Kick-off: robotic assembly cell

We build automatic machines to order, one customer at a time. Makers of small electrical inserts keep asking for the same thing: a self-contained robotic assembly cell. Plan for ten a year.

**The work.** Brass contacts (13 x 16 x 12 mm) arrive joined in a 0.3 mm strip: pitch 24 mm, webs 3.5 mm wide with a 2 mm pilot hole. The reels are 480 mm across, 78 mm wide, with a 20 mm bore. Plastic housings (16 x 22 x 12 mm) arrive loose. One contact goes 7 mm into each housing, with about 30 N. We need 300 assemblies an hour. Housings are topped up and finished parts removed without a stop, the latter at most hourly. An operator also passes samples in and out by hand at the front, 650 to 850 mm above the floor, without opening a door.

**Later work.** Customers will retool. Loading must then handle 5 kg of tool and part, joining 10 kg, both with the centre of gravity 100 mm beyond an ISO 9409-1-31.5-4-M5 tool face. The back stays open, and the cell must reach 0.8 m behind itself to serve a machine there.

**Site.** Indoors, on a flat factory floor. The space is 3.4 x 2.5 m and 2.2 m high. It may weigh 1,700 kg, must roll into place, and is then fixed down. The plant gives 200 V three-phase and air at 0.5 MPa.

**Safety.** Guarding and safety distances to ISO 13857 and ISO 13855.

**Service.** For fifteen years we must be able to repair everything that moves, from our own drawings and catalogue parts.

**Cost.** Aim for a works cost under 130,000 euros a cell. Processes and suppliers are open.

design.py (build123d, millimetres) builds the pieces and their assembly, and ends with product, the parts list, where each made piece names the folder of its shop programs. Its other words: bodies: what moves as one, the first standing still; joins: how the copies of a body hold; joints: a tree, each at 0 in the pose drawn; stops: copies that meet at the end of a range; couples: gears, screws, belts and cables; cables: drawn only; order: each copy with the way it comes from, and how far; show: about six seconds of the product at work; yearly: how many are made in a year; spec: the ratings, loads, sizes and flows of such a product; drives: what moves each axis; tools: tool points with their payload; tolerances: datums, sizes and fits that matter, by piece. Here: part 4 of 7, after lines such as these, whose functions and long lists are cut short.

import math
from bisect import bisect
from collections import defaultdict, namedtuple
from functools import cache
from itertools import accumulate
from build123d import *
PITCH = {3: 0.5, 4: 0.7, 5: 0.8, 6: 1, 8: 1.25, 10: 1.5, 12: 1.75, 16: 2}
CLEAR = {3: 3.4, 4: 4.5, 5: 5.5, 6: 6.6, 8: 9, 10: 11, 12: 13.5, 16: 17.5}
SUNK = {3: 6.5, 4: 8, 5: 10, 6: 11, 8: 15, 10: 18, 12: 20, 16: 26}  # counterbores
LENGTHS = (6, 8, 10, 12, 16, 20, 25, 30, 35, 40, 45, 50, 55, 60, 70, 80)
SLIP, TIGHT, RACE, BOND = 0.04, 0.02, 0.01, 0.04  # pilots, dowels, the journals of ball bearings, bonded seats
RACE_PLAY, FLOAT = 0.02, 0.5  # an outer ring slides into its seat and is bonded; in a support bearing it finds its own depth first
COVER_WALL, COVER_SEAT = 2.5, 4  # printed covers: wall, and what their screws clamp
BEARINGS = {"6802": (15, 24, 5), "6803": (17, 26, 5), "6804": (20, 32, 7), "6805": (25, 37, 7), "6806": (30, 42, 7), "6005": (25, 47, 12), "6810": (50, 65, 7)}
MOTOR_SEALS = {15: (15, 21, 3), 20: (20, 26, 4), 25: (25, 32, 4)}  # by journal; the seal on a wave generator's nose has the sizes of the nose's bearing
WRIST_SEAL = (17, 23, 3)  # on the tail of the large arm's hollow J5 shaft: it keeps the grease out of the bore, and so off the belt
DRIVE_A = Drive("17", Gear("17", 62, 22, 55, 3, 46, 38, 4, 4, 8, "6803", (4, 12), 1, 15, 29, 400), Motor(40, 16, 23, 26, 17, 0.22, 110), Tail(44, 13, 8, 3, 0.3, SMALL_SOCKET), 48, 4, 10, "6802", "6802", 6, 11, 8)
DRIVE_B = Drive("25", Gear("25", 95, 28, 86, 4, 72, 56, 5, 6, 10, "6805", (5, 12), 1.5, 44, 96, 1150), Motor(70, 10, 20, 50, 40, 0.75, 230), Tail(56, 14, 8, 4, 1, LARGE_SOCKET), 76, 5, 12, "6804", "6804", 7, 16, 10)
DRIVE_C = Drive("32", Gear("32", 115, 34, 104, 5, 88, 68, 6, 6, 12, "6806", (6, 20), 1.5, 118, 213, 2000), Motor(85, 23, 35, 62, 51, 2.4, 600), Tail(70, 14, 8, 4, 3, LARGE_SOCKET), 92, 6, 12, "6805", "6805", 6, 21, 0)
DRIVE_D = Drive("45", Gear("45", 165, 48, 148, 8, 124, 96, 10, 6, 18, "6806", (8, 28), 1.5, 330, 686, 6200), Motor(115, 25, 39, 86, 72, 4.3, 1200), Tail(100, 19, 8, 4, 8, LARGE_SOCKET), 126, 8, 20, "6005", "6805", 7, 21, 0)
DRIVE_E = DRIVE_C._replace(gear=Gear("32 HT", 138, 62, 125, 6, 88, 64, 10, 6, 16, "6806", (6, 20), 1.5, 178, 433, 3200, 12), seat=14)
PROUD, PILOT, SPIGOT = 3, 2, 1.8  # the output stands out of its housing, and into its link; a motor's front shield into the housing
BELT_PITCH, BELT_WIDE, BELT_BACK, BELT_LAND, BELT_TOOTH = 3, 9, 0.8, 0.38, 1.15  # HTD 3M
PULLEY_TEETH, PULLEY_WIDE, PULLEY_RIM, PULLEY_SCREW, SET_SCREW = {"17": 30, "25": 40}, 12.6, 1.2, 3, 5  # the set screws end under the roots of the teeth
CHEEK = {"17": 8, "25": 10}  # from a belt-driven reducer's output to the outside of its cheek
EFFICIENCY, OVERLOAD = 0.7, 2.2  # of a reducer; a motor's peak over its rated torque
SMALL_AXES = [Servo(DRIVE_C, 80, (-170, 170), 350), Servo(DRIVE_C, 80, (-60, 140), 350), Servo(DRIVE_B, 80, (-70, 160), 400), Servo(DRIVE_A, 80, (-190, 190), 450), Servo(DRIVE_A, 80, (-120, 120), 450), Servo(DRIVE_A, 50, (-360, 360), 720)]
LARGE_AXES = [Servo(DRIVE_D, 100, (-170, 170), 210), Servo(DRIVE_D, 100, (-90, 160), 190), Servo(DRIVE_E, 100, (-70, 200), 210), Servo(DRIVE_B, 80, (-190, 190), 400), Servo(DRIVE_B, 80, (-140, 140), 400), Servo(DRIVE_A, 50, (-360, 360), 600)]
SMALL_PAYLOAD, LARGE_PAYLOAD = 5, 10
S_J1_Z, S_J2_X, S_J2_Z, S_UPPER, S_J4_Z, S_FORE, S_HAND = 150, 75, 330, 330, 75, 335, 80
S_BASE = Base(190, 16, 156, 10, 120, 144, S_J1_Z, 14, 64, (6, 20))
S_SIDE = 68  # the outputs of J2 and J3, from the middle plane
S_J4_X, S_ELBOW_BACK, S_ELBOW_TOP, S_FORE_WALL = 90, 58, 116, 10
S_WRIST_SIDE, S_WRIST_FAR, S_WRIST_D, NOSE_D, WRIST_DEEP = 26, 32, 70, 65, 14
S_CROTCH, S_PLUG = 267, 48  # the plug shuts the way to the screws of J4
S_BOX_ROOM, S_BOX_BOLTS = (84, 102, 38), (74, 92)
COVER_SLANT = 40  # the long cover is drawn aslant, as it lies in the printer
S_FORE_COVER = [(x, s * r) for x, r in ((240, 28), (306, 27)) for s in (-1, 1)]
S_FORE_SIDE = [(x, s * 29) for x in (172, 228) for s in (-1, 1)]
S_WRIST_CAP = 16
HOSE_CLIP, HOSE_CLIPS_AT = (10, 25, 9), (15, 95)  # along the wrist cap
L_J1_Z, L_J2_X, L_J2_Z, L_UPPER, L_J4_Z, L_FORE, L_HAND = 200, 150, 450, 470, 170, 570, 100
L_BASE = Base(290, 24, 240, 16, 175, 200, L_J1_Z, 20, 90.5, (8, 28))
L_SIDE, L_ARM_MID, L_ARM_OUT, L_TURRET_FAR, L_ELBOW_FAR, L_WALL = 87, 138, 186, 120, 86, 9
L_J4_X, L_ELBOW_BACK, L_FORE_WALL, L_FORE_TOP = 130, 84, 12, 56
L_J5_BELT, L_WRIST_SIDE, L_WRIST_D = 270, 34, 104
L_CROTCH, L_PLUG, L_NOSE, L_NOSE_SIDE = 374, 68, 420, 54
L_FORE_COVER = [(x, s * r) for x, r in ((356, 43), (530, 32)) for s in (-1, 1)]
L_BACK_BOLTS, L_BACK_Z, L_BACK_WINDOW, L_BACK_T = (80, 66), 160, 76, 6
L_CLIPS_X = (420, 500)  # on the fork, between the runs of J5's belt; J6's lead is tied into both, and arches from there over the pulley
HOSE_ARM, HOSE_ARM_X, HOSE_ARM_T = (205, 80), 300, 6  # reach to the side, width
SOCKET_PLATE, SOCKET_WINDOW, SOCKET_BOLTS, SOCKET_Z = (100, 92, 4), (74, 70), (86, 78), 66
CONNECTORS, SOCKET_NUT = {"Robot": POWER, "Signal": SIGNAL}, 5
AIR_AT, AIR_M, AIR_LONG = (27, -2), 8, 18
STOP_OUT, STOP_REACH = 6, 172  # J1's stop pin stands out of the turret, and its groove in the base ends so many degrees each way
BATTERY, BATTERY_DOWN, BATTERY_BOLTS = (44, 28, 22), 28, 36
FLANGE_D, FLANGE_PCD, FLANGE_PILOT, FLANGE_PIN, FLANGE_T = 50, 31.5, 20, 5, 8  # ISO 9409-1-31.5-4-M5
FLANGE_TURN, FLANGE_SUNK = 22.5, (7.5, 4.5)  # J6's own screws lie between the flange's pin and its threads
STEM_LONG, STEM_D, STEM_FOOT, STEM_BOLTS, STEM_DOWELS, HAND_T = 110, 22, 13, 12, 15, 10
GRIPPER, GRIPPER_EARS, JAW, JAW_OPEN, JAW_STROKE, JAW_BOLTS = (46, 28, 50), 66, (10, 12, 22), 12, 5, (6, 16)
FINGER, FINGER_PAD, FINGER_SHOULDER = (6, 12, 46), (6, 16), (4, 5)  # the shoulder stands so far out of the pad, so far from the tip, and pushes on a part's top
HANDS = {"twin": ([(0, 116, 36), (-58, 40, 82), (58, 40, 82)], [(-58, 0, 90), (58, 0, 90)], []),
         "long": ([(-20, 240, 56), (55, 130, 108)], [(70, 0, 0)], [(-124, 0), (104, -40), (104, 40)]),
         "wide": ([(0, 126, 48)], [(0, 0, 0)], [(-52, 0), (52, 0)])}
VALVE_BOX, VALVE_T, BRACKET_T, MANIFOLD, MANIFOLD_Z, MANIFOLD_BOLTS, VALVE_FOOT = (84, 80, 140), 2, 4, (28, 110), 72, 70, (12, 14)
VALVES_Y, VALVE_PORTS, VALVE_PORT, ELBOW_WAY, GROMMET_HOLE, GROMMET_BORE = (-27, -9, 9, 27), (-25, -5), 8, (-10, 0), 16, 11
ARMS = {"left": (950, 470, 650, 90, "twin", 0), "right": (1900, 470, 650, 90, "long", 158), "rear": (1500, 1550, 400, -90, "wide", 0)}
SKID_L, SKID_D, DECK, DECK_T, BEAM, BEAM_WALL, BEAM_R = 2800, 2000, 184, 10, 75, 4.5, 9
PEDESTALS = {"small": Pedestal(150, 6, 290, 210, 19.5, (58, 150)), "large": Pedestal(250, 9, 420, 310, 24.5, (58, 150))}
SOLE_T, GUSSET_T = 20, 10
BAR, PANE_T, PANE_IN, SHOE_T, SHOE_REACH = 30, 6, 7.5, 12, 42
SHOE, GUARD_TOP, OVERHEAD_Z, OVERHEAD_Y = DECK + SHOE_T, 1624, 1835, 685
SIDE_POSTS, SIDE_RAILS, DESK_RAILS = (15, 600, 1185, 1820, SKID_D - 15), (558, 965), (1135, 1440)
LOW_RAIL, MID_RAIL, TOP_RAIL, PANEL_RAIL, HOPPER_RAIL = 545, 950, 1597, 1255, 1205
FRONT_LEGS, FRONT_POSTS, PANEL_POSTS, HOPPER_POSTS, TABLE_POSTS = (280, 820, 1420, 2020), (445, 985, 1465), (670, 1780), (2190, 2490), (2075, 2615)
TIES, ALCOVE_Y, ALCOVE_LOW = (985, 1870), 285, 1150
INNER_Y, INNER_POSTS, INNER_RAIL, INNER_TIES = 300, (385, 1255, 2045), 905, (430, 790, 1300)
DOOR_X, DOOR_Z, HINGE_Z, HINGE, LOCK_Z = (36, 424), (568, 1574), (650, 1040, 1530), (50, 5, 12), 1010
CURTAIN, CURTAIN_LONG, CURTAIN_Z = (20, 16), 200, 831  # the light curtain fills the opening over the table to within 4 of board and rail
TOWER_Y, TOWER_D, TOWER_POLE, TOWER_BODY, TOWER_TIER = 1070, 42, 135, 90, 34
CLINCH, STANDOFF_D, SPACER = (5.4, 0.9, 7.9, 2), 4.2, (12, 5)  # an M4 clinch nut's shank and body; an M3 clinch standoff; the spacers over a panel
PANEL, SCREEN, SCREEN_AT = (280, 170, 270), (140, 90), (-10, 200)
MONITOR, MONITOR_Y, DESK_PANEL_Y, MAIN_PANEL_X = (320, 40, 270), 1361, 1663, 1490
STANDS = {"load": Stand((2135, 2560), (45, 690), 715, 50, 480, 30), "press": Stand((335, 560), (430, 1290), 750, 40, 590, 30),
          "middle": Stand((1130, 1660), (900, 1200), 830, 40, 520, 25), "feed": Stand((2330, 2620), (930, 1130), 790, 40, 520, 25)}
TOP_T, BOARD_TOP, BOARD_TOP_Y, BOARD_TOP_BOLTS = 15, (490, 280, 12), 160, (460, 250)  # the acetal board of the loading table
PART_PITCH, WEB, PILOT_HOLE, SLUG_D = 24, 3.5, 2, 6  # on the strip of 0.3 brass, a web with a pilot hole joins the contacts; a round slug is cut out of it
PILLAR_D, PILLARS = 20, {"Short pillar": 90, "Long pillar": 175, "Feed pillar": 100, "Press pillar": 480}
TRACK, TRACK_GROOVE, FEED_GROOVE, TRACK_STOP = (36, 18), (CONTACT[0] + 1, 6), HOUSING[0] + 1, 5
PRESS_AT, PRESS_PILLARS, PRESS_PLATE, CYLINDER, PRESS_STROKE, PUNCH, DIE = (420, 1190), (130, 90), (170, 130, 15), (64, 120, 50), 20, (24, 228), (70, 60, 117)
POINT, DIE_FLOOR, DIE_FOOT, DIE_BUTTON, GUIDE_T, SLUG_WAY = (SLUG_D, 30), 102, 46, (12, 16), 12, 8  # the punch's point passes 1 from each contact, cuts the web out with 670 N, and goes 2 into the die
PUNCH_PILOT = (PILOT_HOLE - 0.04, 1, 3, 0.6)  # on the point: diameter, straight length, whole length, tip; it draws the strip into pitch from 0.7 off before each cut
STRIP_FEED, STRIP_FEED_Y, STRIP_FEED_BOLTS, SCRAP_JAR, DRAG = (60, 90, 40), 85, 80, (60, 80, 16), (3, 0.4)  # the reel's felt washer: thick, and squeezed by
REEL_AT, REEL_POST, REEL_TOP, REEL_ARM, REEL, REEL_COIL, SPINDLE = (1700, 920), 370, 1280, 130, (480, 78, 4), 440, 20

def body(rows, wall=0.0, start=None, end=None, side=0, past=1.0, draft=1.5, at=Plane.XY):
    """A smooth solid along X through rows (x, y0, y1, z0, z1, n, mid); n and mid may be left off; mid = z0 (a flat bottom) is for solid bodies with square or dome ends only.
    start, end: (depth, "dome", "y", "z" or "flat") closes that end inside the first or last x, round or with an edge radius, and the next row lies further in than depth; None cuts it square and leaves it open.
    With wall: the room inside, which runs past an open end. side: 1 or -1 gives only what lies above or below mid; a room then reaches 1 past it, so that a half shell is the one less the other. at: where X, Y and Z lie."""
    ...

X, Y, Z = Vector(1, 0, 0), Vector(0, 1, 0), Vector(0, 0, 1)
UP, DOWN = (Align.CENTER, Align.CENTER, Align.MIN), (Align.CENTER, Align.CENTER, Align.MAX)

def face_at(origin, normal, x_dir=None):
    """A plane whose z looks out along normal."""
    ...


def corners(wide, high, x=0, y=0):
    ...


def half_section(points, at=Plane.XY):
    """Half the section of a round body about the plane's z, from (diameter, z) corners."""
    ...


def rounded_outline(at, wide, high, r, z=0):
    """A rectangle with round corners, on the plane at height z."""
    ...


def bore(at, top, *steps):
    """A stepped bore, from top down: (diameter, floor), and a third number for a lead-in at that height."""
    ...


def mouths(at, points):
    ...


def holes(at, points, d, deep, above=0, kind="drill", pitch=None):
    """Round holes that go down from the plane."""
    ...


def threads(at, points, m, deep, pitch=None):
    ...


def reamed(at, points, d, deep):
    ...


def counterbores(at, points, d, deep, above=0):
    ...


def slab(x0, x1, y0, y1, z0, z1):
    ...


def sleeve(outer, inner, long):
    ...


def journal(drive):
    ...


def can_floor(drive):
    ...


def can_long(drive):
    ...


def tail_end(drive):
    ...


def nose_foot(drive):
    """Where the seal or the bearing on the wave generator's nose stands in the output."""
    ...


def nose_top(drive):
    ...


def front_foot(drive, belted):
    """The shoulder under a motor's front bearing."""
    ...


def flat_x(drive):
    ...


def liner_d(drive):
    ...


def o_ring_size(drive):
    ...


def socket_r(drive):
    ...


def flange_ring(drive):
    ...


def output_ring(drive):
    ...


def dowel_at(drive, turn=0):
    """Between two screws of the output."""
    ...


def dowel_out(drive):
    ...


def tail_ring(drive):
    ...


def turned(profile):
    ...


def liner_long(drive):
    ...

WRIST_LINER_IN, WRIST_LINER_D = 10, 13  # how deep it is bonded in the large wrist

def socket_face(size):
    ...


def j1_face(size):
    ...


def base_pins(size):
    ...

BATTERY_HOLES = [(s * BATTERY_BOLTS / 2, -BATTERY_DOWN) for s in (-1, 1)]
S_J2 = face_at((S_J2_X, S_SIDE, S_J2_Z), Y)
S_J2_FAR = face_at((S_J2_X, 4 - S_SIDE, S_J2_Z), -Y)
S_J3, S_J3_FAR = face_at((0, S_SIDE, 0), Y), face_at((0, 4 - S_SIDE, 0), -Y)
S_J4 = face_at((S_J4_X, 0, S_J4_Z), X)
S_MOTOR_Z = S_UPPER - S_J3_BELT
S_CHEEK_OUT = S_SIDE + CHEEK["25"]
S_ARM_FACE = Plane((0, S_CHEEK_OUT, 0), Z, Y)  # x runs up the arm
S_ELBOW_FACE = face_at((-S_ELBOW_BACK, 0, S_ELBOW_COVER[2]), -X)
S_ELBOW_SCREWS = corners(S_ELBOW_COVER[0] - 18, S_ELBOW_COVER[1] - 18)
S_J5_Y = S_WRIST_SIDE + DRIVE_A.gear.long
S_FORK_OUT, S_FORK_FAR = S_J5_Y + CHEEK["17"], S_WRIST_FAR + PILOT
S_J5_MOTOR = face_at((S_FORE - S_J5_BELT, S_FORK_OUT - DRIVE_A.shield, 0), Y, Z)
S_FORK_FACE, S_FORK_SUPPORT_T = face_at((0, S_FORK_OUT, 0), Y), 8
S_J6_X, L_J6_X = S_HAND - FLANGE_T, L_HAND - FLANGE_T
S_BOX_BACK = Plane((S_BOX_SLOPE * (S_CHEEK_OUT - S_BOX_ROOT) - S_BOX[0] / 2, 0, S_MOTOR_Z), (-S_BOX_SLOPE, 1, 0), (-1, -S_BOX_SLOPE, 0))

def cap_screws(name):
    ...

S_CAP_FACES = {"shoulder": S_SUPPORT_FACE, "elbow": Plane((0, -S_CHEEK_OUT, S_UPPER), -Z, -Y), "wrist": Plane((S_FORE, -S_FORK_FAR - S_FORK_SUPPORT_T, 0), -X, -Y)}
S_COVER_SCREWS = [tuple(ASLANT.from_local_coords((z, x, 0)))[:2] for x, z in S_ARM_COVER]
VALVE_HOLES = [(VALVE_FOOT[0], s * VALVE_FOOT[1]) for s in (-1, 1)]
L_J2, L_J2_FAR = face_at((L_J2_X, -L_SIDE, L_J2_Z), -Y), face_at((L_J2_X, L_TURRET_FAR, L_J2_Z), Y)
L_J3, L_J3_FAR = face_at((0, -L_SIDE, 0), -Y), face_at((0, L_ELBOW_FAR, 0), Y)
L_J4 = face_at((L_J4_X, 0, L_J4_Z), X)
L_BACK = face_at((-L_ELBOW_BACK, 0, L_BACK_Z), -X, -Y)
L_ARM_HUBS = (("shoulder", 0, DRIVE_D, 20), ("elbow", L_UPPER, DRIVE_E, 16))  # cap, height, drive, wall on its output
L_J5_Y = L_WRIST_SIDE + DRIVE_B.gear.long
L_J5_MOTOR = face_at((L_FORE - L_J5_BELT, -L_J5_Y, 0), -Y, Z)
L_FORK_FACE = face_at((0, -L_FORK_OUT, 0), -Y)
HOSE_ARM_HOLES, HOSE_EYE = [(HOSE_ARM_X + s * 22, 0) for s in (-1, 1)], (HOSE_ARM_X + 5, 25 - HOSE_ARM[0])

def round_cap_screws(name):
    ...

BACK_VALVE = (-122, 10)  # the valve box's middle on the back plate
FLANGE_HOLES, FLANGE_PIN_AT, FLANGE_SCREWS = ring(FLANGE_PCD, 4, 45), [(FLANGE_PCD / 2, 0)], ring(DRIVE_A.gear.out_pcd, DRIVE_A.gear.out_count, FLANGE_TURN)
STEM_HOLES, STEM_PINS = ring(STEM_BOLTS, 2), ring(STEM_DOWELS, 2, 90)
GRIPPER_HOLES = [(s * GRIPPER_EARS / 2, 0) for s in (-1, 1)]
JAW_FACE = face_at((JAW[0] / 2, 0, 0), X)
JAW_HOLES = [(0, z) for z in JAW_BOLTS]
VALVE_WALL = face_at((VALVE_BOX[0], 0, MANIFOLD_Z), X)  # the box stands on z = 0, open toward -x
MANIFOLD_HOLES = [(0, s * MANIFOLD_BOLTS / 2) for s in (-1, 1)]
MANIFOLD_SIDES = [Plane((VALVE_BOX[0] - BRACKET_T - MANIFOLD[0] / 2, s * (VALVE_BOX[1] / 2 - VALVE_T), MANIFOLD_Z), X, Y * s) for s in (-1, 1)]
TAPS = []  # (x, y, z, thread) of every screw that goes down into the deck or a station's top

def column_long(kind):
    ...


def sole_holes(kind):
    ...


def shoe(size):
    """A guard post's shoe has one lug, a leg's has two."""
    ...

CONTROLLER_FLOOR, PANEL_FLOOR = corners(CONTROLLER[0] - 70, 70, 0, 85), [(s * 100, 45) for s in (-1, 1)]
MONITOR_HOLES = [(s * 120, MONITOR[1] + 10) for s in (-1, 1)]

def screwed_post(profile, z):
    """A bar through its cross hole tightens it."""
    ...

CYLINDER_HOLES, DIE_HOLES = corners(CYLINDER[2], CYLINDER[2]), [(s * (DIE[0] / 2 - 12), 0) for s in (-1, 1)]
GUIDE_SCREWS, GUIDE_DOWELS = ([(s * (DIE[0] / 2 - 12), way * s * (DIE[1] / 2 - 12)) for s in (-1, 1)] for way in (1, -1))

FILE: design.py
POINT_D, POINT_ROOT = POINT[0] - 0.02, POINT[1] - PUNCH[1]
PILOT_PROFILE = [(d, -PUNCH[1] - out) for d, out in ((PUNCH_PILOT[0], 0), PUNCH_PILOT[:2], (PUNCH_PILOT[3], PUNCH_PILOT[2]), (0, PUNCH_PILOT[2]))]
PUNCH_PROFILE = [(0, 14), (8, 14), (10, 13), (10, 2.5), (8, 2.5), (8, 0), (PUNCH[0], 0), (PUNCH[0], POINT_ROOT + 15), (12, POINT_ROOT + 5), (12, POINT_ROOT), (POINT_D, POINT_ROOT), (POINT_D, -PUNCH[1]), *PILOT_PROFILE]


def make_punch():
    return screwed_post(PUNCH_PROFILE, -15)


def make_anvil():
    """The strip runs through its groove, over the die button; the slugs fall through it."""
    (wide, deep, high), groove, foot = DIE, TRACK_GROOVE[0], face_at((0, 0, 0), -Z)
    with BuildPart() as part:
        Box(wide, deep, high, align=UP)
        add(slab(-groove / 2, groove / 2, -deep, deep, DIE_FLOOR, high), mode=Mode.SUBTRACT)
        bore(Plane.XY.offset(DIE_FLOOR), 0, (DIE_BUTTON[0] - TIGHT, -DIE_BUTTON[1], 0))
        holes(foot, [(0, 0)], SLUG_WAY, DIE_FLOOR - DIE_BUTTON[1])
        counterbores(Plane.XY.offset(high), DIE_HOLES, SUNK[8], high - DIE_FOOT)
        holes(foot, DIE_HOLES, CLEAR[8], DIE_FOOT)
        threads(Plane.XY.offset(high), GUIDE_SCREWS, 6, 16)
        reamed(Plane.XY.offset(high), GUIDE_DOWELS, 6 - TIGHT, 13)
    return part.part


def make_die_button():
    (d, long), hole = DIE_BUTTON, POINT[0] + 0.02
    return turned([(hole + 1, 0), (d - 1, 0), (d, 1), (d, long), (hole, long), (hole, long - 3), (hole + 1, long - 3)])


def make_punch_guide():
    """It roofs the anvil's groove, guides the punch's point, and strips the contacts off it. The anvil's dowel holes are made through its own, with the punch standing in guide and die."""
    top = Plane.XY.offset(GUIDE_T)
    with BuildPart() as part:
        extrude(Face(rounded_outline(Plane.XY, *DIE[:2], 3)), GUIDE_T, dir=Z)
        reamed(top, [(0, 0)], POINT[0], GUIDE_T)
        reamed(top, GUIDE_DOWELS, 6 + RACE_PLAY, GUIDE_T)
        holes(top, GUIDE_SCREWS, CLEAR[6], GUIDE_T)
    return part.part


def make_scrap_jar():
    """It hangs under z = 0 by its neck."""
    d, high, neck = SCRAP_JAR
    return turned([(0, -high), (d, -high), (d, 0), (neck, 0), (neck, 12), (neck - 5, 12), (neck - 5, -2), (d - 4, -2), (d - 4, 2 - high), (0, 2 - high)])


STRIP_FEED_HOLES, FEED_BED, FEED_ROOM = [(s * STRIP_FEED_BOLTS / 2, 0) for s in (-1, 1)], DIE_FLOOR - PILLARS["Short pillar"], STRIP_FEED[1] - 20
FEED_RODS = face_at((0, STRIP_FEED[1] / 2, (FEED_BED + STRIP_FEED[2]) / 2), Y), [(s * 20, 0) for s in (-1, 1)]


def strip_way():
    return slab(-TRACK_GROOVE[0] / 2, TRACK_GROOVE[0] / 2, -STRIP_FEED[1], STRIP_FEED[1], FEED_BED, FEED_BED + DIE[2] - DIE_FLOOR)


def make_strip_feed_body():
    """Its own clamp is lightly sprung: it holds the strip while the slider goes back open, and lets the punch's pilot shift it."""
    wide, long, high = STRIP_FEED
    with BuildPart() as part:
        Box(STRIP_FEED_BOLTS + 20, long, FEED_BED, align=UP)
        Box(wide, long, high, align=UP)
        add(slab(-wide, wide, -FEED_ROOM / 2, FEED_ROOM / 2, FEED_BED, high), mode=Mode.SUBTRACT)
        add(strip_way(), mode=Mode.SUBTRACT)
        with Locations(*mouths(*FEED_RODS)):
            Cylinder(4, long, align=DOWN)
        holes(Plane.XY.offset(FEED_BED), STRIP_FEED_HOLES, CLEAR[6], FEED_BED)
    return part.part


def make_strip_feed_slider():
    wide, long, high = STRIP_FEED
    with BuildPart() as part:
        add(slab(-wide / 2, wide / 2, PART_PITCH - FEED_ROOM / 2, FEED_ROOM / 2, FEED_BED + 0.5, high))
        add(strip_way(), mode=Mode.SUBTRACT)
        holes(*FEED_RODS, 8.1, long)
    return part.part


SPINDLE_PROFILE = [(8, 0), (36, 0), (36, 6), (SPINDLE - 0.1, 6), (SPINDLE - 0.1, REEL[1] + 24), (SPINDLE - 2, REEL[1] + 25), (0, REEL[1] + 25), (0, 24), (8, 24)]


def make_reel_spindle():
    return turned(SPINDLE_PROFILE)


def make_reel():
    d, wide, thick = REEL
    return turned([(SPINDLE, 0), (d, 0), (d, thick), (150, thick), (150, wide - thick), (d, wide - thick), (d, wide), (SPINDLE, wide)])


def make_reel_coil():
    """The strip is wound across its width, like a thread."""
    return sleeve(REEL_COIL, 150, REEL[1] - 2 * REEL[2])


def make_drag_washer():
    return sleeve(60, SPINDLE, DRAG[0])


COLLAR_PROFILE = [(SPINDLE, 0), (60, 0), (60, 16), (SPINDLE, 16)]


def make_reel_collar():
    with BuildPart() as part:
        revolve(half_section(COLLAR_PROFILE), Axis.Z)
        threads(face_at((30, 0, 8), X), [(0, 0)], 6, 21)
    return part.part


# ---------------------------------------------------------------- layout: where each copy stands, what it moves with, and in which order it goes in
FRAME = "frame"
PLACES, BODIES, SCREWS, SEALS = defaultdict(list), defaultdict(list, {FRAME: []}), {}, {}
JOINS, JOINTS, STOPS, COUPLES, DRIVES, TOOLS, CABLES, GROUPS = [], [], [], [], [], [], [], []
HEADS = {"cap": ("Screw", "ISO4762"), "button": ("Button screw", "ISO7380"), "countersunk": ("Countersunk screw", "ISO10642")}
HERE, TRAVEL = Location(), 150


def spot(at, point=(0, 0, 0)):
    return [round(v, 3) for v in (at * Pos(*point)).position]


def heading(at, way):
    return [round(v, 5) for v in (at * Pos(*way)).position - at.position]


def on(at, plane, z=0):
    return at * Location(plane.offset(z))


def copy_of(piece, at, body):
    PLACES[piece].append(at)
    BODIES[body].append(f"{piece}-{len(PLACES[piece])}")
    return BODIES[body][-1]


def join(how, first, *others):
    JOINS.extend([first, other, how] for other in others)


class Bench:
    """A sub-assembly, built step by step. Each way is given in the coordinates of the place that goes with it."""

    def __init__(self, name):
        self.name, self.steps, self.bars = name, [], set()

    def step(self, copies, at, way, travel=TRAVEL):
        self.steps.append({"put": copies, "from": heading(at, way), "travel": travel})
        return copies

    def put(self, piece, at, body=FRAME, way=Z, travel=TRAVEL):
        return self.step([copy_of(piece, at, body)], at, way, travel)[0]

    def several(self, piece, at, points, body=FRAME, way=Z, travel=TRAVEL):
        return self.step([copy_of(piece, at * Pos(*point), body) for point in points], at, way, travel)

    def unit(self, at, *parts, way=Z, travel=TRAVEL):
        """The parts of one bought unit: (piece, body), and a place if it differs."""
        return self.step([copy_of(piece, *(own or [at]), body) for piece, body, *own in parts], at, way, travel)

    def wind(self, piece, at, body):
        self.steps.append({"put": [copy_of(piece, at, body)], "in_place": "wound"})
        return BODIES[body][-1]

    def screws(self, m, grip, thread, at, points, body=FRAME, head="cap", then=()):
        """The longest screws that clamp grip and stay within the thread; their heads bear on at. On arms and feeder they go in with thread locker"""
        long = max(k for k in LENGTHS if k - grip <= min(thread, 3 * m))
        SCREWS[name := f"{HEADS[head][0]} M{m}x{long}"] = (m, long, head)
        copies = self.several(name, at, points, body, travel=long + 20)
        if then:  # the further moves that bring them out of a corner
            self.steps[-1] = {"put": copies, "path": [heading(at, Z * (long + 20)), *map(list, then)]}
        return copies

    def bolt(self, m, grip, at, points):
        """Screws down into the deck or a station's top, which lies at at."""
        TAPS.extend((*spot(at, point), m) for point in points)
        return self.screws(m, grip, max(m, DECK_T - 2) if at.position.Z < SHOE else TOP_T, at * Pos(0, 0, grip), points)

    def take(self, other, at=HERE, way=Z, travel=TRAVEL):
        GROUPS.append({"group": other.name, "steps": other.steps})
        self.step([f"@{other.name}"], at, way, travel)
        self.bars |= other.bars


def hinge(name, parent, body, at, way=Z, **more):
    JOINTS.append({"name": name, "type": "hinge", "on": parent, "moves": body, "at": spot(at), "axis": heading(at, way), **more})


def air_slide(name, parent, at, way, travel, case, runner, newtons, speed):
    """The runner of an air unit, between the two ends of its case."""
    JOINTS.append({"name": name, "type": "slide", "on": parent, "moves": name, "at": spot(at), "axis": heading(at, way), "range": travel})
    STOPS.extend({"joint": name, "at": end, "between": [runner, case]} for end in travel)
    DRIVES.append({"joint": name, "by": [case, runner], "rated": newtons, "peak": newtons, "speed": speed})


# ---------------------------------------------------------------- layout: drives
Pivot = namedtuple("Pivot", "name servo parent link at way")
PLUGS = {}  # by joint: the body that carries its plug, and the plug's place


def pivots(arm, servos, places):
    """J1 to J6 of an arm, each between the link before it and its own."""
    links = [FRAME, *(f"{arm} {link}" for link in ("turret", "upper arm", "elbow", "forearm", "wrist", "hand"))]
    found = [Pivot(f"{arm} J{k + 1}", servo, links[k], links[k + 1], at, way) for k, (servo, at, way) in enumerate(zip(servos, places, (Z, Y, -Y, X, -Y, X)))]
    for j in found:
        hinge(j.name, j.parent, j.link, j.at, j.way, range=j.servo.range)
    return found


def spindle(j, name, parent, at):
    """A fast shaft that lies along the joint's axis."""
    hinge(body := f"{j.name} {name}", parent, body, Pos(at.position), heading(j.at, j.way))
    return body


def bearing(bench, name, shoulder, pin, fixed, turning):
    """Pressed onto pin, down to its shoulder; gives the outer ring, which is then bonded in its seat."""
    outer, inner = bench.unit(shoulder, (f"Outer ring {name}", fixed), (f"Inner ring {name}", turning))
    join("press", pin, inner)
    return outer


def seal(bench, size, at, seat, body, way):
    SEALS[name := "Lip seal {}x{}".format(*size)] = size
    join("press", seat, bench.put(name, at, body, way))


def motor(j, at, link, belted, spin):
    """A frameless motor in its can, with brake, encoder and socket; at is its flange, and spin turns the socket toward the harness."""
    drive, n, socket, case = j.servo.drive, j.servo.drive.name, j.servo.drive.tail.socket, at * Rot(0, 0, spin)
    bench, core, turning = Bench(f"{j.name} motor"), Bench(f"{j.name} shaft"), spindle(j, "rotor", link, at)
    can = bench.put(f"Motor can {drive.gear.name}", case, link)
    windings = bench.put(f"Stator {n}", at, link)
    shaft = core.put(f"{'Belt motor' if belted else 'Hollow'} shaft {n}", at, turning)
    magnets = core.put(f"Rotor {n}", at, turning)
    rear = bearing(core, drive.bearing, at * Pos(0, 0, -can_floor(drive)) * Rot(180, 0, 0), shaft, link, turning)
    front = bearing(core, drive.front, at * Pos(0, 0, front_foot(drive, belted)), shaft, link, turning)
    bench.take(core, at)
    shield = bench.put(f"{'Motor' if belted else 'Front'} shield {drive.gear.name}", at, link)
    if not belted:
        size = MOTOR_SEALS[journal(drive)]
        seal(bench, size, at * Pos(0, 0, SPIGOT - size[2]), shield, link, Z)
    back = on(case, face_at((-socket_r(drive), 0, -can_long(drive)), -Z, -X))
    outlet = bench.put(f"{socket.name} drive socket", back, link)
    discs = [bench.unit(case, (f"{part} {shell} {n}", link), (f"{part} disc {n}", turning), way=-Z)[1] for part, shell in (("Brake", "body"), ("Encoder", "head"))]
    bench.screws(drive.tail.screw, tail_end(drive) - can_long(drive), can_long(drive) - can_floor(drive), on(case, face_at((0, 0, -tail_end(drive)), -Z, -X)), tail_ring(drive), link)
    join("press", outlet, bench.put(f"{socket.name} drive plug", back, link))
    join("glue", can, windings, rear, outlet)
    join("glue", shield, front)
    join("glue", shaft, magnets, *discs)
    PLUGS[j.name] = link, back
    rated = round(min(drive.motor.torque * j.servo.ratio * EFFICIENCY, drive.gear.rated), 1)
    DRIVES.append({"joint": j.name, "by": [windings, magnets], "rated": rated, "peak": min(round(OVERLOAD * rated), drive.gear.peak), "speed": j.servo.speed, "brake": True})
    return bench, shaft, turning


def reducer(j, at, holder, turning, turn=0):
    """The bought unit, with the O-ring in its back and the dowel in its output."""
    drive, g, carried = j.servo.drive, j.servo.drive.gear, j.link if holder == j.parent else j.parent
    bench, face = Bench(f"{j.name} reducer"), at * Rot(0, 0, turn)
    parts = bench.unit(at, (f"Reducer housing {g.name}", holder), (f"Reducer output {g.name}", carried, face), (f"Wave generator {g.name}", turning))
    bench.put("O-ring {}x{:g}".format(*o_ring_size(drive)), at * Pos(0, 0, 0.4 * g.cord - g.long), holder, -Z)
    join("press", parts[1], *bench.several("Dowel {}x{}".format(*g.dowel), face * Pos(0, 0, dowel_out(drive) - g.dowel[1]), dowel_at(drive), carried))
    return bench, parts, carried


def housing_screws(bench, drive, at, link, flange):
    seat = PROUD + drive.gear.screw + 0.5
    bench.screws(drive.gear.screw, drive.gear.long - seat + flange, drive.seat - 2 * PITCH[drive.gear.screw], at * Pos(0, 0, -seat), flange_ring(drive), link)


def output_screws(bench, drive, at, grip, link):
    bench.screws(drive.gear.out_screw, grip, drive.gear.out_deep - 1, at * Pos(0, 0, grip), output_ring(drive), link)


def inline_drive(bench, j, at, holder, lined=False, turn=0, spin=0):
    """Motor and reducer as one module, screwed into its seat in holder; at is the output's face. The wave generator slides onto the shaft's flat, with retaining compound."""
    drive = j.servo.drive
    module, shaft, turning = motor(j, at * Pos(0, 0, -drive.gear.long), holder, False, spin)
    gear, (_, output, wave), carried = reducer(j, at, holder, turning, turn)
    seal(gear, BEARINGS[drive.gear.nose], at * Pos(0, 0, nose_top(drive)) * Rot(180, 0, 0), output, carried, -Z)
    module.take(gear, at)
    join("glue", shaft, wave)
    if lined:
        like = DRIVE_D if drive is DRIVE_E else drive  # the large arm's J1 to J3 have one liner
        tube = module.put(f"Cable liner {like.name}", at * Pos(0, 0, -0.3 - liner_long(like)), carried)
        join("glue", module.put(f"Liner hub {liner_d(drive)}", at, carried), tube, output)
    bench.take(module, at)
    housing_screws(bench, drive, at, holder, drive.flange)
    COUPLES.append({"follows": turning, "drive": j.name, "ratio": j.servo.ratio * (1 if holder == j.link else -1), "between": [wave, output], "unit": True})


def belted_reducer(bench, j, at, piece):
    """Its housing turns with the joint's own link; piece is its input shaft. Gives the bearing that goes into the cheek."""
    drive, turning = j.servo.drive, spindle(j, "input", j.parent, at)
    module, (housing, output, wave), _ = reducer(j, at, j.link, turning)
    join("glue", output, bearing(module, drive.gear.nose, at * Pos(0, 0, nose_foot(drive)), wave, j.parent, turning))
    core = Bench(f"{j.name} input shaft")
    shaft = core.put(piece, at, turning)
    outer = bearing(core, drive.bearing, at, shaft, j.parent, turning)
    module.take(core, at)
    join("glue", shaft, wave)
    bench.take(module, at)
    housing_screws(bench, drive, at, j.link, 0)
    COUPLES.append({"follows": turning, "drive": j.name, "ratio": j.servo.ratio + 1, "between": [wave, housing], "unit": True})
    return outer


def belt_drive(bench, j, cheek, link, outer, at, motor_at, spin=0):
    """Hangs link, with its reducer at at, on the cheek, and drives it from the motor beside it."""
    drive, n, driven = j.servo.drive, j.servo.drive.name, f"{j.name} input"
    bench.take(link, at, -Z)
    join("glue", cheek, outer)
    output_screws(bench, drive, at, CHEEK[n] - drive.gear.out_screw - 0.5, j.parent)
    module, _, turning = motor(j, motor_at, j.parent, True, spin)
    bench.take(module, motor_at)
    bench.screws(drive.gear.screw, drive.shield + drive.flange, drive.seat - 2 * PITCH[drive.gear.screw], motor_at * Pos(0, 0, drive.shield), flange_ring(drive), j.parent)
    seats, wheels = [motor_at * Pos(0, 0, drive.shield + 1), at * Pos(0, 0, CHEEK[n] + 1)], []
    for seat, body, lying, way in zip(seats, (turning, driven), (Pos(0, 0, PULLEY_WIDE) * Rot(180, 0, 0), HERE), (-Z, Z)):
        wheels.append(bench.put(f"Pulley {n}", seat * lying, body, way))
        bench.put(f"Set screw M{PULLEY_SCREW}x{SET_SCREW}", on(seat, face_at((flat_x(drive) + SET_SCREW, 0, PULLEY_WIDE / 2), X)), body, travel=30)
    run = seats[1].position - seats[0].position
    band = bench.wind(belt_name(drive, run.length), Location(Plane(seats[0].position, run, heading(at, Z))), j.parent)  # round the motor's pulley, then sideways onto the other
    COUPLES.append({"follows": turning, "drive": driven, "between": wheels, "belt": band})


def belt_name(drive, apart):
    return f"Belt {round(2 * apart) + PULLEY_TEETH[drive.name] * BELT_PITCH}"


# ---------------------------------------------------------------- layout: arms


def covered(bench, piece, at, points, link):
    lid = bench.put(piece, at, link)
    bench.screws(4, COVER_SEAT, 8, at * Pos(0, 0, COVER_SEAT), points, link)
    return lid


def support(bench, piece, j, name, *seats):
    """The cheek opposite the reducers, with a bearing on each trunnion; seats: the casting, its body and the seat's mouth."""
    cheek = Bench(f"{j.name} support")
    plate = cheek.put(piece, j.at, j.link)
    for casting, body, mouth in seats:
        join("glue", casting, bearing(cheek, name, mouth * Rot(180, 0, 0), plate, body, j.link))
    bench.take(cheek, j.at, -Y)


def footing(bench, j, turret, piece, size):
    """J1's drive and stop pin go into the turret, and the base under it."""
    at, face = on(j.at, j1_face(size)), on(j.at, socket_face(size))
    inline_drive(bench, j, at, j.link, True, spin=180)
    join("press", turret, bench.put("Dowel {}x{}".format(*size.stop_pin), at * Pos(size.stop_r, 0, STOP_OUT - PROUD - size.stop_pin[1]), j.link))
    bench.put(piece, j.at, way=-Z)
    output_screws(bench, j.servo.drive, at, size.deck, FRAME)
    top, plate = face * Pos(0, 0, SOCKET_PLATE[2]), Bench(f"{j.name} socket plate")
    plate.put("Socket plate", face)
    for name, socket in CONNECTORS.items():
        plate.put(f"{name} socket", top * Pos(*socket.at))
        plate.put(f"{name} socket nut", face * Pos(*socket.at, -SOCKET_NUT), way=-Z)
    bench.take(plate, face)
    bench.screws(4, SOCKET_PLATE[2], 9, top, corners(*SOCKET_BOLTS))
    bench.put("Air fitting", top * Pos(*AIR_AT))
    bench.put("Battery box", top * Pos(0, -BATTERY_DOWN))
    bench.screws(3, 4, 4, top * Pos(0, 0, 4), BATTERY_HOLES)


def valve_box(bench, at, link, plate=0):
    """It stands on its foot, or hangs on a plate of that thickness."""
    bench.put("Valve bracket", at, link, -X if plate else Z)
    if link == FRAME:
        bench.bolt(5, BRACKET_T, at * Pos(-2, 0), VALVE_HOLES)
    elif not plate:
        bench.screws(5, BRACKET_T, 9, at * Pos(-2, 0, BRACKET_T), VALVE_HOLES, link)
    bench.put("Valve manifold", at, link)
    bench.screws(5, BRACKET_T + plate, 10, on(at, VALVE_WALL, plate), MANIFOLD_HOLES, link)
    bench.put("Valve side", on(at, MANIFOLD_SIDES[1]), link, -Y)
    bench.put("Valve hood", at, link)
    for side in MANIFOLD_SIDES:
        bench.screws(4, VALVE_T, 8, on(at, side, VALVE_T), MANIFOLD_HOLES, link, "button")


def tool_side(bench, j, turn, spin=0):
    """J6's drive and the flange."""
    at, grip = on(j.at, face_at((0, 0, 0), X)), FLANGE_T - FLANGE_SUNK[1]
    inline_drive(bench, j, at, j.parent, turn=turn + FLANGE_TURN, spin=spin)
    at *= Rot(0, 0, turn)
    flange = bench.put("Tool flange", at, j.link)
    bench.screws(4, grip, DRIVE_A.gear.out_deep - 1, at * Pos(0, 0, grip), FLANGE_SCREWS, j.link)
    join("press", flange, *bench.several("Dowel 5x12", at * Pos(0, 0, 2), FLANGE_PIN_AT, j.link))
    TOOLS.append({"on": flange, "at": spot(at, (0, 0, FLANGE_T)), "payload_kg": LARGE_PAYLOAD if j.servo is LARGE_AXES[-1] else SMALL_PAYLOAD})
    return at * Pos(0, 0, FLANGE_T)


def hand(bench, arm, kind, at, link):
    _, grippers, pins = HANDS[kind]
    join("press", bench.put("Hand stem", at, link), *bench.several("Dowel 4x12", at * Pos(0, 0, STEM_LONG - 6), STEM_PINS, link))
    bench.screws(5, STEM_FOOT, FLANGE_T - 1, at * Pos(0, 0, STEM_FOOT), FLANGE_HOLES, link)
    plate = bench.put(f"{kind.capitalize()} hand plate", at := at * Pos(0, 0, STEM_LONG), link)
    bench.screws(5, HAND_T - 5.5, 12, at * Pos(0, 0, HAND_T - 5.5), STEM_HOLES, link)
    for k, (x, y, turn) in enumerate(grippers):
        seat, unit = at * Pos(x, y, HAND_T) * Rot(0, 0, turn), Bench(f"{arm} gripper {k + 1}")
        jaws = {f"{arm} jaw {2 * k + side + 1}": seat * Rot(0, 0, 180 * side) * Pos(JAW_OPEN, 0, GRIPPER[2]) for side in (0, 1)}
        case, *runners = unit.unit(seat, ("Gripper body", link), *(("Gripper jaw", name, place) for name, place in jaws.items()))
        for (name, place), runner in zip(jaws.items(), runners):
            unit.put("Finger", place * Pos(JAW[0] / 2, 0, 0), name, X)
            unit.screws(4, FINGER[0], JAW[0] - 2, on(place, JAW_FACE, FINGER[0]), JAW_HOLES, name)
            air_slide(name, link, place, -X, (0, JAW_STROKE), case, runner, 42, 100)
        bench.take(unit, seat)
        bench.screws(5, 6, HAND_T, seat * Pos(0, 0, 6), GRIPPER_HOLES, link)
    if pins:
        join("press", plate, *bench.several("Hand pin", at * Pos(0, 0, HAND_T), pins, link))


def arm_places(mount, j2, upper, j4_z, fore, j6_x):
    """The origins of the turret, upper arm, elbow, forearm and wrist, and J6's output."""
    return list(accumulate([mount, Pos(j2[0], 0, j2[1]), Pos(0, 0, upper), Pos(0, 0, j4_z), Pos(fore, 0, 0), Pos(j6_x, 0, 0)], lambda a, b: a * b))


def small_arm(arm, mount, kind, turn):
    j1, j2, j3, j4, j5, j6 = joints = pivots(arm, SMALL_AXES, arm_places(mount, (S_J2_X, S_J2_Z), S_UPPER, S_J4_Z, S_FORE, S_J6_X))
    bench, elbow, wrist = Bench(f"{arm} arm"), Bench(f"{arm} elbow unit"), Bench(f"{arm} wrist unit")
    turret = bench.put("Small turret", mount, j1.link)
    footing(bench, j1, turret, "Small base", S_BASE)
    inline_drive(bench, j2, on(mount, S_J2), j1.link)
    upper = bench.put("Small upper arm", j2.at, j2.link, Y)
    output_screws(bench, DRIVE_C, on(mount, S_J2), CHEEK["25"], j2.link)

    casting = elbow.put("Small elbow", j3.at, j3.link)
    join("press", casting, elbow.put("End cap", on(j3.at, S_J3, -DRIVE_B.gear.long), j3.link))
    outer = belted_reducer(elbow, j3, on(j3.at, S_J3), "Input shaft 25")
    inline_drive(elbow, j4, on(j3.at, S_J4), j3.link, True)
    join("press", casting, elbow.put("Grommet", j3.at * Pos(*ELBOW_WAY, S_ELBOW_TOP), j3.link))
    covered(elbow, "Elbow cover", on(j3.at, S_ELBOW_FACE), S_ELBOW_SCREWS, j3.link)
    belt_drive(bench, j3, upper, elbow, outer, on(j3.at, S_J3), on(j2.at, face_at((0, S_SIDE, S_MOTOR_Z), Y)))
    support(bench, "Small support cheek", j2, "6810", (turret, j1.link, on(mount, S_J2_FAR)), (casting, j3.link, on(j3.at, S_J3_FAR)))
    bench.screws(6, CHEEK["25"] + PILOT - 6.5, 12, on(j2.at, face_at((0, 6.5 - S_CHEEK_OUT, S_MOTOR_Z), -Y)), corners(*S_BOX_BOLTS), j2.link)
    covered(bench, "Small arm cover", on(j2.at, S_ARM_FACE) * Rot(0, 0, -COVER_SLANT), S_COVER_SCREWS, j2.link)
    join("glue", upper, bench.put("Back panel", on(j2.at, S_BOX_BACK), j2.link))
    for name in ("shoulder", "elbow"):
        covered(bench, f"{name.capitalize()} cap", on(j2.at, S_CAP_FACES[name]), cap_screws(name), j2.link)

    forearm = bench.put("Small forearm", j4.at, j4.link, X)
    output_screws(bench, DRIVE_A, on(j3.at, S_J4), S_FORE_WALL, j4.link)
    join("press", forearm, bench.put("Small plug", on(j4.at, face_at((S_CROTCH, 0, 0), X)), j4.link))
    casting = wrist.put("Small wrist", j5.at, j5.link)
    outer = belted_reducer(wrist, j5, output := on(j5.at, face_at((0, S_J5_Y, 0), Y)), "Input shaft 17")
    flange = tool_side(wrist, j6, turn)
    belt_drive(bench, j5, forearm, wrist, outer, output, on(j4.at, S_J5_MOTOR), 60)
    support(bench, "Small fork support", j4, "6804", (casting, j5.link, on(j5.at, face_at((0, -S_WRIST_FAR, 0), -Y))))
    bench.screws(4, S_FORK_SUPPORT_T - 4.5, 9, on(j4.at, face_at((0, 4.5 - S_FORK_FAR - S_FORK_SUPPORT_T, 0), -Y)), S_FORE_SIDE, j4.link)
    cap = covered(bench, "Wrist cap", on(j4.at, S_CAP_FACES["wrist"]), cap_screws("wrist"), j4.link)
    join("glue", cap, *bench.several("Hose clip", on(j4.at, S_CAP_FACES["wrist"], S_WRIST_CAP), [(x, 0) for x in HOSE_CLIPS_AT], j4.link))
    covered(bench, "Small fork cover", on(j4.at, S_FORK_FACE), S_FORE_COVER, j4.link)
    valve_box(bench, j3.at * Pos(2, 0, S_ELBOW_TOP), j3.link)
    hand(bench, arm, kind, flange, j6.link)
    return bench, joints

def large_arm(arm, mount, kind, turn):
    j1, j2, j3, j4, j5, j6 = joints = pivots(arm, LARGE_AXES, arm_places(mount, (L_J2_X, L_J2_Z), L_UPPER, L_J4_Z, L_FORE, L_J6_X))
    bench, elbow, wrist = Bench(f"{arm} arm"), Bench(f"{arm} elbow unit"), Bench(f"{arm} wrist unit")
    footing(bench, j1, bench.put("Large turret", mount, j1.link), "Large base", L_BASE)
    inline_drive(bench, j2, on(mount, L_J2), j1.link, True)
    covered(bench, "Turret cap", on(mount, L_J2_FAR), round_cap_screws("turret"), j1.link)
    bench.put("Large upper arm", j2.at, j2.link, -Y)

    elbow.put("Large elbow", j3.at, j3.link)
    inline_drive(elbow, j3, on(j3.at, L_J3), j3.link, True)
    inline_drive(elbow, j4, on(j3.at, L_J4), j3.link, True)
    covered(elbow, "Motor cap", on(j3.at, L_J3_FAR), round_cap_screws("motor"), j3.link)
    join("press", elbow.put("Back plate", on(j3.at, L_BACK), j3.link), elbow.put("Grommet", on(j3.at, L_BACK, L_BACK_T), j3.link))
    elbow.screws(5, L_BACK_T, 10, on(j3.at, L_BACK, L_BACK_T), corners(*L_BACK_BOLTS), j3.link)
    valve_box(elbow, j3.at * Pos(-L_ELBOW_BACK - L_BACK_T - VALVE_BOX[0], -BACK_VALVE[0], L_BACK_Z + BACK_VALVE[1] - MANIFOLD_Z), j3.link, L_BACK_T)
    bench.take(elbow, j3.at, Y)
    for name, z, drive, thick in L_ARM_HUBS:
        output_screws(bench, drive, on(j2.at, face_at((0, -L_SIDE, z), -Y)), thick, j2.link)
        covered(bench, f"Large {name} cap", on(j2.at, face_at((0, -L_ARM_OUT, z), -Y)), round_cap_screws(name), j2.link)

    forearm = bench.put("Large forearm", j4.at, j4.link, X)
    output_screws(bench, DRIVE_B, on(j3.at, L_J4), L_FORE_WALL, j4.link)
    join("press", forearm, bench.put("Large plug", on(j4.at, face_at((L_CROTCH, 0, 0), X)), j4.link))
    casting = wrist.put("Large wrist", j5.at, j5.link)
    join("glue", casting, wrist.put("Wrist liner", on(j5.at, face_at((0, WRIST_LINER_IN - L_WRIST_SIDE, 0), -Y)), j5.link))
    seal(wrist, WRIST_SEAL, on(j5.at, face_at((0, WRIST_SEAL[2] - L_WRIST_SIDE, 0), -Y)), casting, j5.link, Z)
    outer = belted_reducer(wrist, j5, output := on(j5.at, face_at((0, -L_J5_Y, 0), -Y)), "Hollow input shaft 25")
    flange = tool_side(wrist, j6, turn, 180)
    belt_drive(bench, j5, forearm, wrist, outer, output, on(j4.at, L_J5_MOTOR))
    join("glue", forearm, *bench.several("Hose clip", on(j4.at, L_FORK_FACE), [(x, 0) for x in L_CLIPS_X], j4.link))
    covered(bench, "Large fork cover", on(j4.at, L_FORK_FACE), L_FORE_COVER, j4.link)
    join("press", bench.put("Hose arm", j4.at * Pos(0, 0, L_FORE_TOP), j4.link), bench.put("Grommet", j4.at * Pos(*HOSE_EYE, L_FORE_TOP + HOSE_ARM_T), j4.link))
    bench.screws(5, HOSE_ARM_T, 7, j4.at * Pos(0, 0, L_FORE_TOP + HOSE_ARM_T), HOSE_ARM_HOLES, j4.link)
    hand(bench, arm, kind, flange, j6.link)
    return bench, joints


def pedestal(cell, arm, kind, size, mount):
    p, bench, name = PEDESTALS[kind], Bench(f"{arm} pedestal"), kind.capitalize()
    foot = mount * Pos(0, 0, DECK - mount.position.Z)
    plate = bench.put(f"{name} sole", foot)
    post = bench.put(f"{name} column", foot * Pos(0, 0, SOLE_T + column_long(kind) / 2) * Rot(0, 90, 0), way=-X)
    top = bench.put(f"{name} pedestal top", mount * Pos(0, 0, -p.thick))
    join("weld", post, plate, top)
    for turn in range(0, 360, 90):
        join("weld", bench.put("Gusset", on(foot * Rot(0, 0, turn) * Pos(p.tube / 2, GUSSET_T / 2, SOLE_T), Plane.XZ), way=X), plate, post)
    join("press", top, *bench.several("Dowel 6x20", mount * Pos(0, 0, -12), base_pins(size)))
    cell.take(bench)
    cell.bolt(10, SOLE_T, foot, sole_holes(kind))


def robot(cell, arm):
    x, y, z, facing, kind, turn = ARMS[arm]
    mount, large = Pos(x, y, z) * Rot(0, 0, facing), arm == "rear"
    size, build, stand = (L_BASE, large_arm, "large") if large else (S_BASE, small_arm, "small")
    pedestal(cell, arm, stand, size, mount)
    bench, joints = build(arm, mount, kind, turn)
    cell.take(bench)
    cell.screws(size.bolt, size.thick - 0.5, PEDESTALS[stand].thick, mount * Pos(0, 0, size.thick - 0.5), corners(size.bolts, size.bolts), then=[Z * 100])
    return joints


# ---------------------------------------------------------------- layout: slotted sections. Where a bar's end butts on another, a screw through that one draws it up
BARS, KNOTS, DRAWN, HALF = [], [], [], BAR / 2
Pane = namedtuple("Pane", "low high way body", defaults=[FRAME])  # two corners of its opening
Knot = namedtuple("Knot", "host bars centre out kind")
Fixing = namedtuple("Fixing", "at points grip m body head", defaults=[5, FRAME, "cap"])  # screws into a bar, whose face lies at at


class Bar:
    """way: where it comes from; shoe: the turn of its shoe; ends: those that are tapped for a plate; butts: those that only butt."""

    def __init__(self, role, start, way, axis, long, size=BAR, shoe=None, ends=(), butts=(), body=FRAME):
        self.role, self.start, self.way, self.axis, self.long, self.size, self.shoe, self.butts, self.body = role, Vector(start), way, axis, long, size, shoe, butts, body
        self.ends, self.cross = {*ends, *([] if shoe is None else [0])}, []
        BARS.append(self)

    def holds(self, point):
        along = (point - self.start).dot(self.axis)
        return 0 < along < self.long and (self.start + self.axis * along - point).length < 0.1

    def seen(self, at):
        """Its sizes and holes in the coordinates of that plane."""
        flipped = at.z_dir.dot(self.axis) < 0
        cross = [(round(at.to_local_coords(point).Z, 1), round(math.degrees(math.atan2(out.dot(at.y_dir), out.dot(at.x_dir)))) % (360 if kind in ("sunk", "headed") else 180), kind, m) for point, out, kind, m in self.cross]
        return self.size, self.long, tuple(sorted(end ^ flipped for end in self.ends)), tuple(sorted(cross))


def post(role, x, y, low, high, way, **more):
    return Bar(role, (x, y, low), way, Z, high - low, **more)


def rail_x(role, left, right, y, z, way, size=BAR, **more):
    """Between the middles of two bars."""
    return Bar(role, (left + size / 2, y, z), way, X, right - left - size, size, **more)


def rail_y(role, x, front, back, z, way, size=BAR, **more):
    return Bar(role, (x, front + size / 2, z), way, Y, back - front - size, size, **more)


def pane_x(left, right, y, low, high, way, body=FRAME):
    """Between the middles of four bars."""
    return Pane((left + HALF, y, low + HALF), (right - HALF, y, high - HALF), way, body)


def pane_y(x, front, back, low, high, way):
    return Pane((x, front + HALF, low + HALF), (x, back - HALF, high - HALF), way)


def side_wall(x, desk):
    """Bay by bay from the front; desk is the open bay of the monitor."""
    top = GUARD_TOP - HALF
    members, upper = [post("Corner post", x, SIDE_POSTS[0], SHOE, GUARD_TOP, Z, shoe=90)], []
    for k, (front, back) in enumerate(zip(SIDE_POSTS, SIDE_POSTS[1:])):
        levels = DESK_RAILS if k == desk else SIDE_RAILS
        members += [rail_y("Side rail", x, front, back, z, Y) for z in levels] + [pane_y(x, front, back, *levels, Y)] * (k != desk)
        members.append(post("Corner post", x, back, SHOE, GUARD_TOP, Y, shoe=-90) if back == SIDE_POSTS[-1] else post("Side post", x, back, SHOE, top - HALF, Y, shoe=90 if back == SIDE_POSTS[-2] else -90))
        upper.append(pane_y(x, front, back, levels[1], top, Z))
    return [*members, *upper, [rail_y("Side top rail", x, SIDE_POSTS[0], SIDE_POSTS[-1], top, Z), post("Upright", x, OVERHEAD_Y, GUARD_TOP, OVERHEAD_Z + HALF, Z)]]


def front_wall():
    """From the door to the right."""
    y, end, (a, b, c), (left, right), (first, second), (near, far) = HALF, SKID_L - HALF, FRONT_POSTS, PANEL_POSTS, HOPPER_POSTS, TABLE_POSTS
    tall = lambda x: post("Front post", x, y, LOW_RAIL + HALF, TOP_RAIL - HALF, X)
    upper = lambda x, **more: post("Upper post", x, y, MID_RAIL + HALF, TOP_RAIL - HALF, X, **more)
    short = lambda x: post("Table post", x, y, LOW_RAIL - HALF, MID_RAIL - HALF, X)
    low_pane = lambda x0, x1: pane_x(x0, x1, y, LOW_RAIL, MID_RAIL, X)
    return [rail_x("Low rail", HALF, near, y, LOW_RAIL, Z), *(post("Front leg", x, y, SHOE, LOW_RAIL - HALF, -Z, shoe=90) for x in FRONT_LEGS),
            tall(a), rail_x("Middle rail", a, b, y, MID_RAIL, X), upper(left), rail_x("Panel rail", left, b, y, PANEL_RAIL, X), low_pane(a, b),
            tall(b), rail_x("Middle rail", b, c, y, MID_RAIL, X), low_pane(b, c),
            tall(c), rail_x("Middle rail", c, end, y, MID_RAIL, X), rail_x("Panel rail", c, right, y, PANEL_RAIL, X), upper(right), low_pane(c, near), short(near),
            upper(first, butts=[1]), rail_x("Hopper rail", first, second, y, HOPPER_RAIL, X), pane_x(first, second, y, MID_RAIL, HOPPER_RAIL, X), upper(second, butts=[1]),
            short(far), rail_x("Low rail", far, end, y, LOW_RAIL, X), low_pane(far, end),
            *(pane_x(x0, x1, y, MID_RAIL, TOP_RAIL, Z) for x0, x1 in ((a, left), (b, c), (right, first), (second, end))),
            *(pane_x(x0, x1, y, PANEL_RAIL, TOP_RAIL, Z) for x0, x1 in ((left, b), (c, right))),
            [rail_x("Top rail", HALF, end, y, TOP_RAIL, Z), *(post("Upright", x, y, TOP_RAIL + HALF, OVERHEAD_Z + HALF, Z) for x in TIES[1:])],
            post("Upright", TIES[0], y, TOP_RAIL + HALF, OVERHEAD_Z + HALF, Z)]


def alcove():
    """The hopper is filled through it."""
    (left, right), sill, low = HOPPER_POSTS, HOPPER_RAIL + HALF, ALCOVE_LOW + HALF
    sides = [member for x in HOPPER_POSTS for member in (rail_y("Alcove rail", x, HALF, ALCOVE_Y, sill, Y), rail_y("Alcove rail", x, HALF, ALCOVE_Y, TOP_RAIL, Y, butts=[1]), pane_y(x, HALF, ALCOVE_Y, sill, TOP_RAIL - 8, Y))]
    back = [post("Alcove post", left, ALCOVE_Y, ALCOVE_LOW, TOP_RAIL + HALF, Y), *(rail_x("Hopper rail", left, right, ALCOVE_Y, z, X) for z in (low, TOP_RAIL)), pane_x(left, right, ALCOVE_Y, low, TOP_RAIL, X), post("Alcove post", right, ALCOVE_Y, ALCOVE_LOW, TOP_RAIL + HALF, X)]
    return [*sides, Pane((left + HALF, BAR, TOP_RAIL), (right - HALF, ALCOVE_Y - HALF - 8, TOP_RAIL), Y), back]


def inner_frame():
    posts = [post("Inner post", x, INNER_Y, SHOE, INNER_RAIL - HALF, X, shoe=90 * (x < INNER_POSTS[-1])) for x in INNER_POSTS]
    rails = [rail_x("Inner rail", *span, INNER_Y, LOW_RAIL, X) for span in zip(INNER_POSTS, INNER_POSTS[1:])]
    return [posts[0], rails[0], posts[1], rails[1], posts[2], rail_x("Inner top rail", INNER_POSTS[0] - BAR, INNER_POSTS[-1] + BAR, INNER_Y, INNER_RAIL, Z), *(rail_y("Inner tie", x, HALF, INNER_Y, LOW_RAIL, -Y) for x in INNER_TIES)]


def door_leaf():
    (left, right), levels = (DOOR_X[0] + HALF, DOOR_X[1] - HALF), (DOOR_Z[0] + HALF, MID_RAIL, DOOR_Z[1] - HALF)
    stiles = [post("Door stile", x, HALF, *DOOR_Z, X, body="door") for x in (left, right)]
    return [stiles[0], *(rail_x("Door rail", left, right, HALF, z, X, body="door") for z in levels), *(pane_x(left, right, HALF, *span, X, "door") for span in zip(levels, levels[1:])), stiles[1]]


def stand_frame(name):
    s, role = STANDS[name], name.capitalize()
    leg = lambda x, y, way: post(f"{role} leg", x, y, SHOE, s.top - TOP_T, way, size=s.size, shoe=0, ends=[1])
    return [leg(s.xs[0], s.ys[0], Z), rail_x(f"{role} stretcher", *s.xs, s.ys[0], s.rail, X, s.size), leg(s.xs[1], s.ys[0], X),
            *(rail_y(f"{role} stretcher", x, *s.ys, s.rail + s.size, Y, s.size) for x in s.xs), *(leg(x, s.ys[1], Y) for x in s.xs), rail_x(f"{role} stretcher", *s.xs, s.ys[1], s.rail, Z, s.size)]


FRAMES = {"left wall": side_wall(HALF, None), "right wall": side_wall(SKID_L - HALF, 2), "front wall": front_wall() + alcove(), "inner frame": inner_frame(), "door leaf": door_leaf(), **{f"{name} stand": stand_frame(name) for name in STANDS},
          "reel stand": [post("Reel post", REEL_POST, REEL_AT[0], SHOE, REEL_TOP - 40, Z, size=40, shoe=90), rail_x("Reel arm", REEL_POST - 40, REEL_POST + REEL_ARM + 20, REEL_AT[0], REEL_TOP - 20, Z, 40)],
          "overhead": [rail_x("Overhead bar", HALF, SKID_L - HALF, OVERHEAD_Y, OVERHEAD_Z, Z), *(rail_y("Overhead tie", x, HALF, OVERHEAD_Y, OVERHEAD_Z, Z) for x in TIES)]}

# What is screwed to the bars.
HINGES_AT = [Pos((BAR + DOOR_X[0]) / 2, -HINGE[1], z) for z in HINGE_Z]
PANELS_AT = {"left panel": Pos((PANEL_POSTS[0] + FRONT_POSTS[1]) / 2, HALF, MID_RAIL + HALF), "right panel": Pos((PANEL_POSTS[1] + FRONT_POSTS[2]) / 2, HALF, MID_RAIL + HALF),
             "desk panel": Pos(SKID_L - HALF, DESK_PANEL_Y, DESK_RAILS[0] + HALF) * Rot(0, 0, 90), "main panel": Pos(MAIN_PANEL_X, STANDS["middle"].ys[0], STANDS["middle"].rail + 20)}
PANELS_AT = {name: at * Pos(0, -PANEL_FLOOR[0][1]) for name, at in PANELS_AT.items()}
MONITOR_AT = Pos(SKID_L - HALF, MONITOR_Y, DESK_RAILS[0] + HALF) * Rot(0, 0, 90) * Pos(0, -MONITOR_HOLES[0][1])
HOPPER_AT, TOWER_AT, SPINDLE_AT = Pos(sum(HOPPER_POSTS) / 2, 0, 0), Pos(SKID_L - HALF, TOWER_Y, GUARD_TOP), Location(face_at((REEL_POST + 20, *REEL_AT), X))
CURTAIN_FACES = [Location(face_at((x + s * HALF, HALF, CURTAIN_Z), X * s)) for x, s in zip(TABLE_POSTS, (1, -1))]
BRACKETS_AT = {side: [Pos(x, y, DECK) * Rot(0, 0, turn) for y in SIDE_POSTS[1:]] for side, x, turn in (("left", BAR, 0), ("right", SKID_L - BAR, 180))}
PANEL_ROOFS = {name: at * Pos(0, 0, PANEL[2] + SPACER[1]) * Rot(0, 180, 0) for name, at in PANELS_AT.items()}  # the underside of what lies above each panel
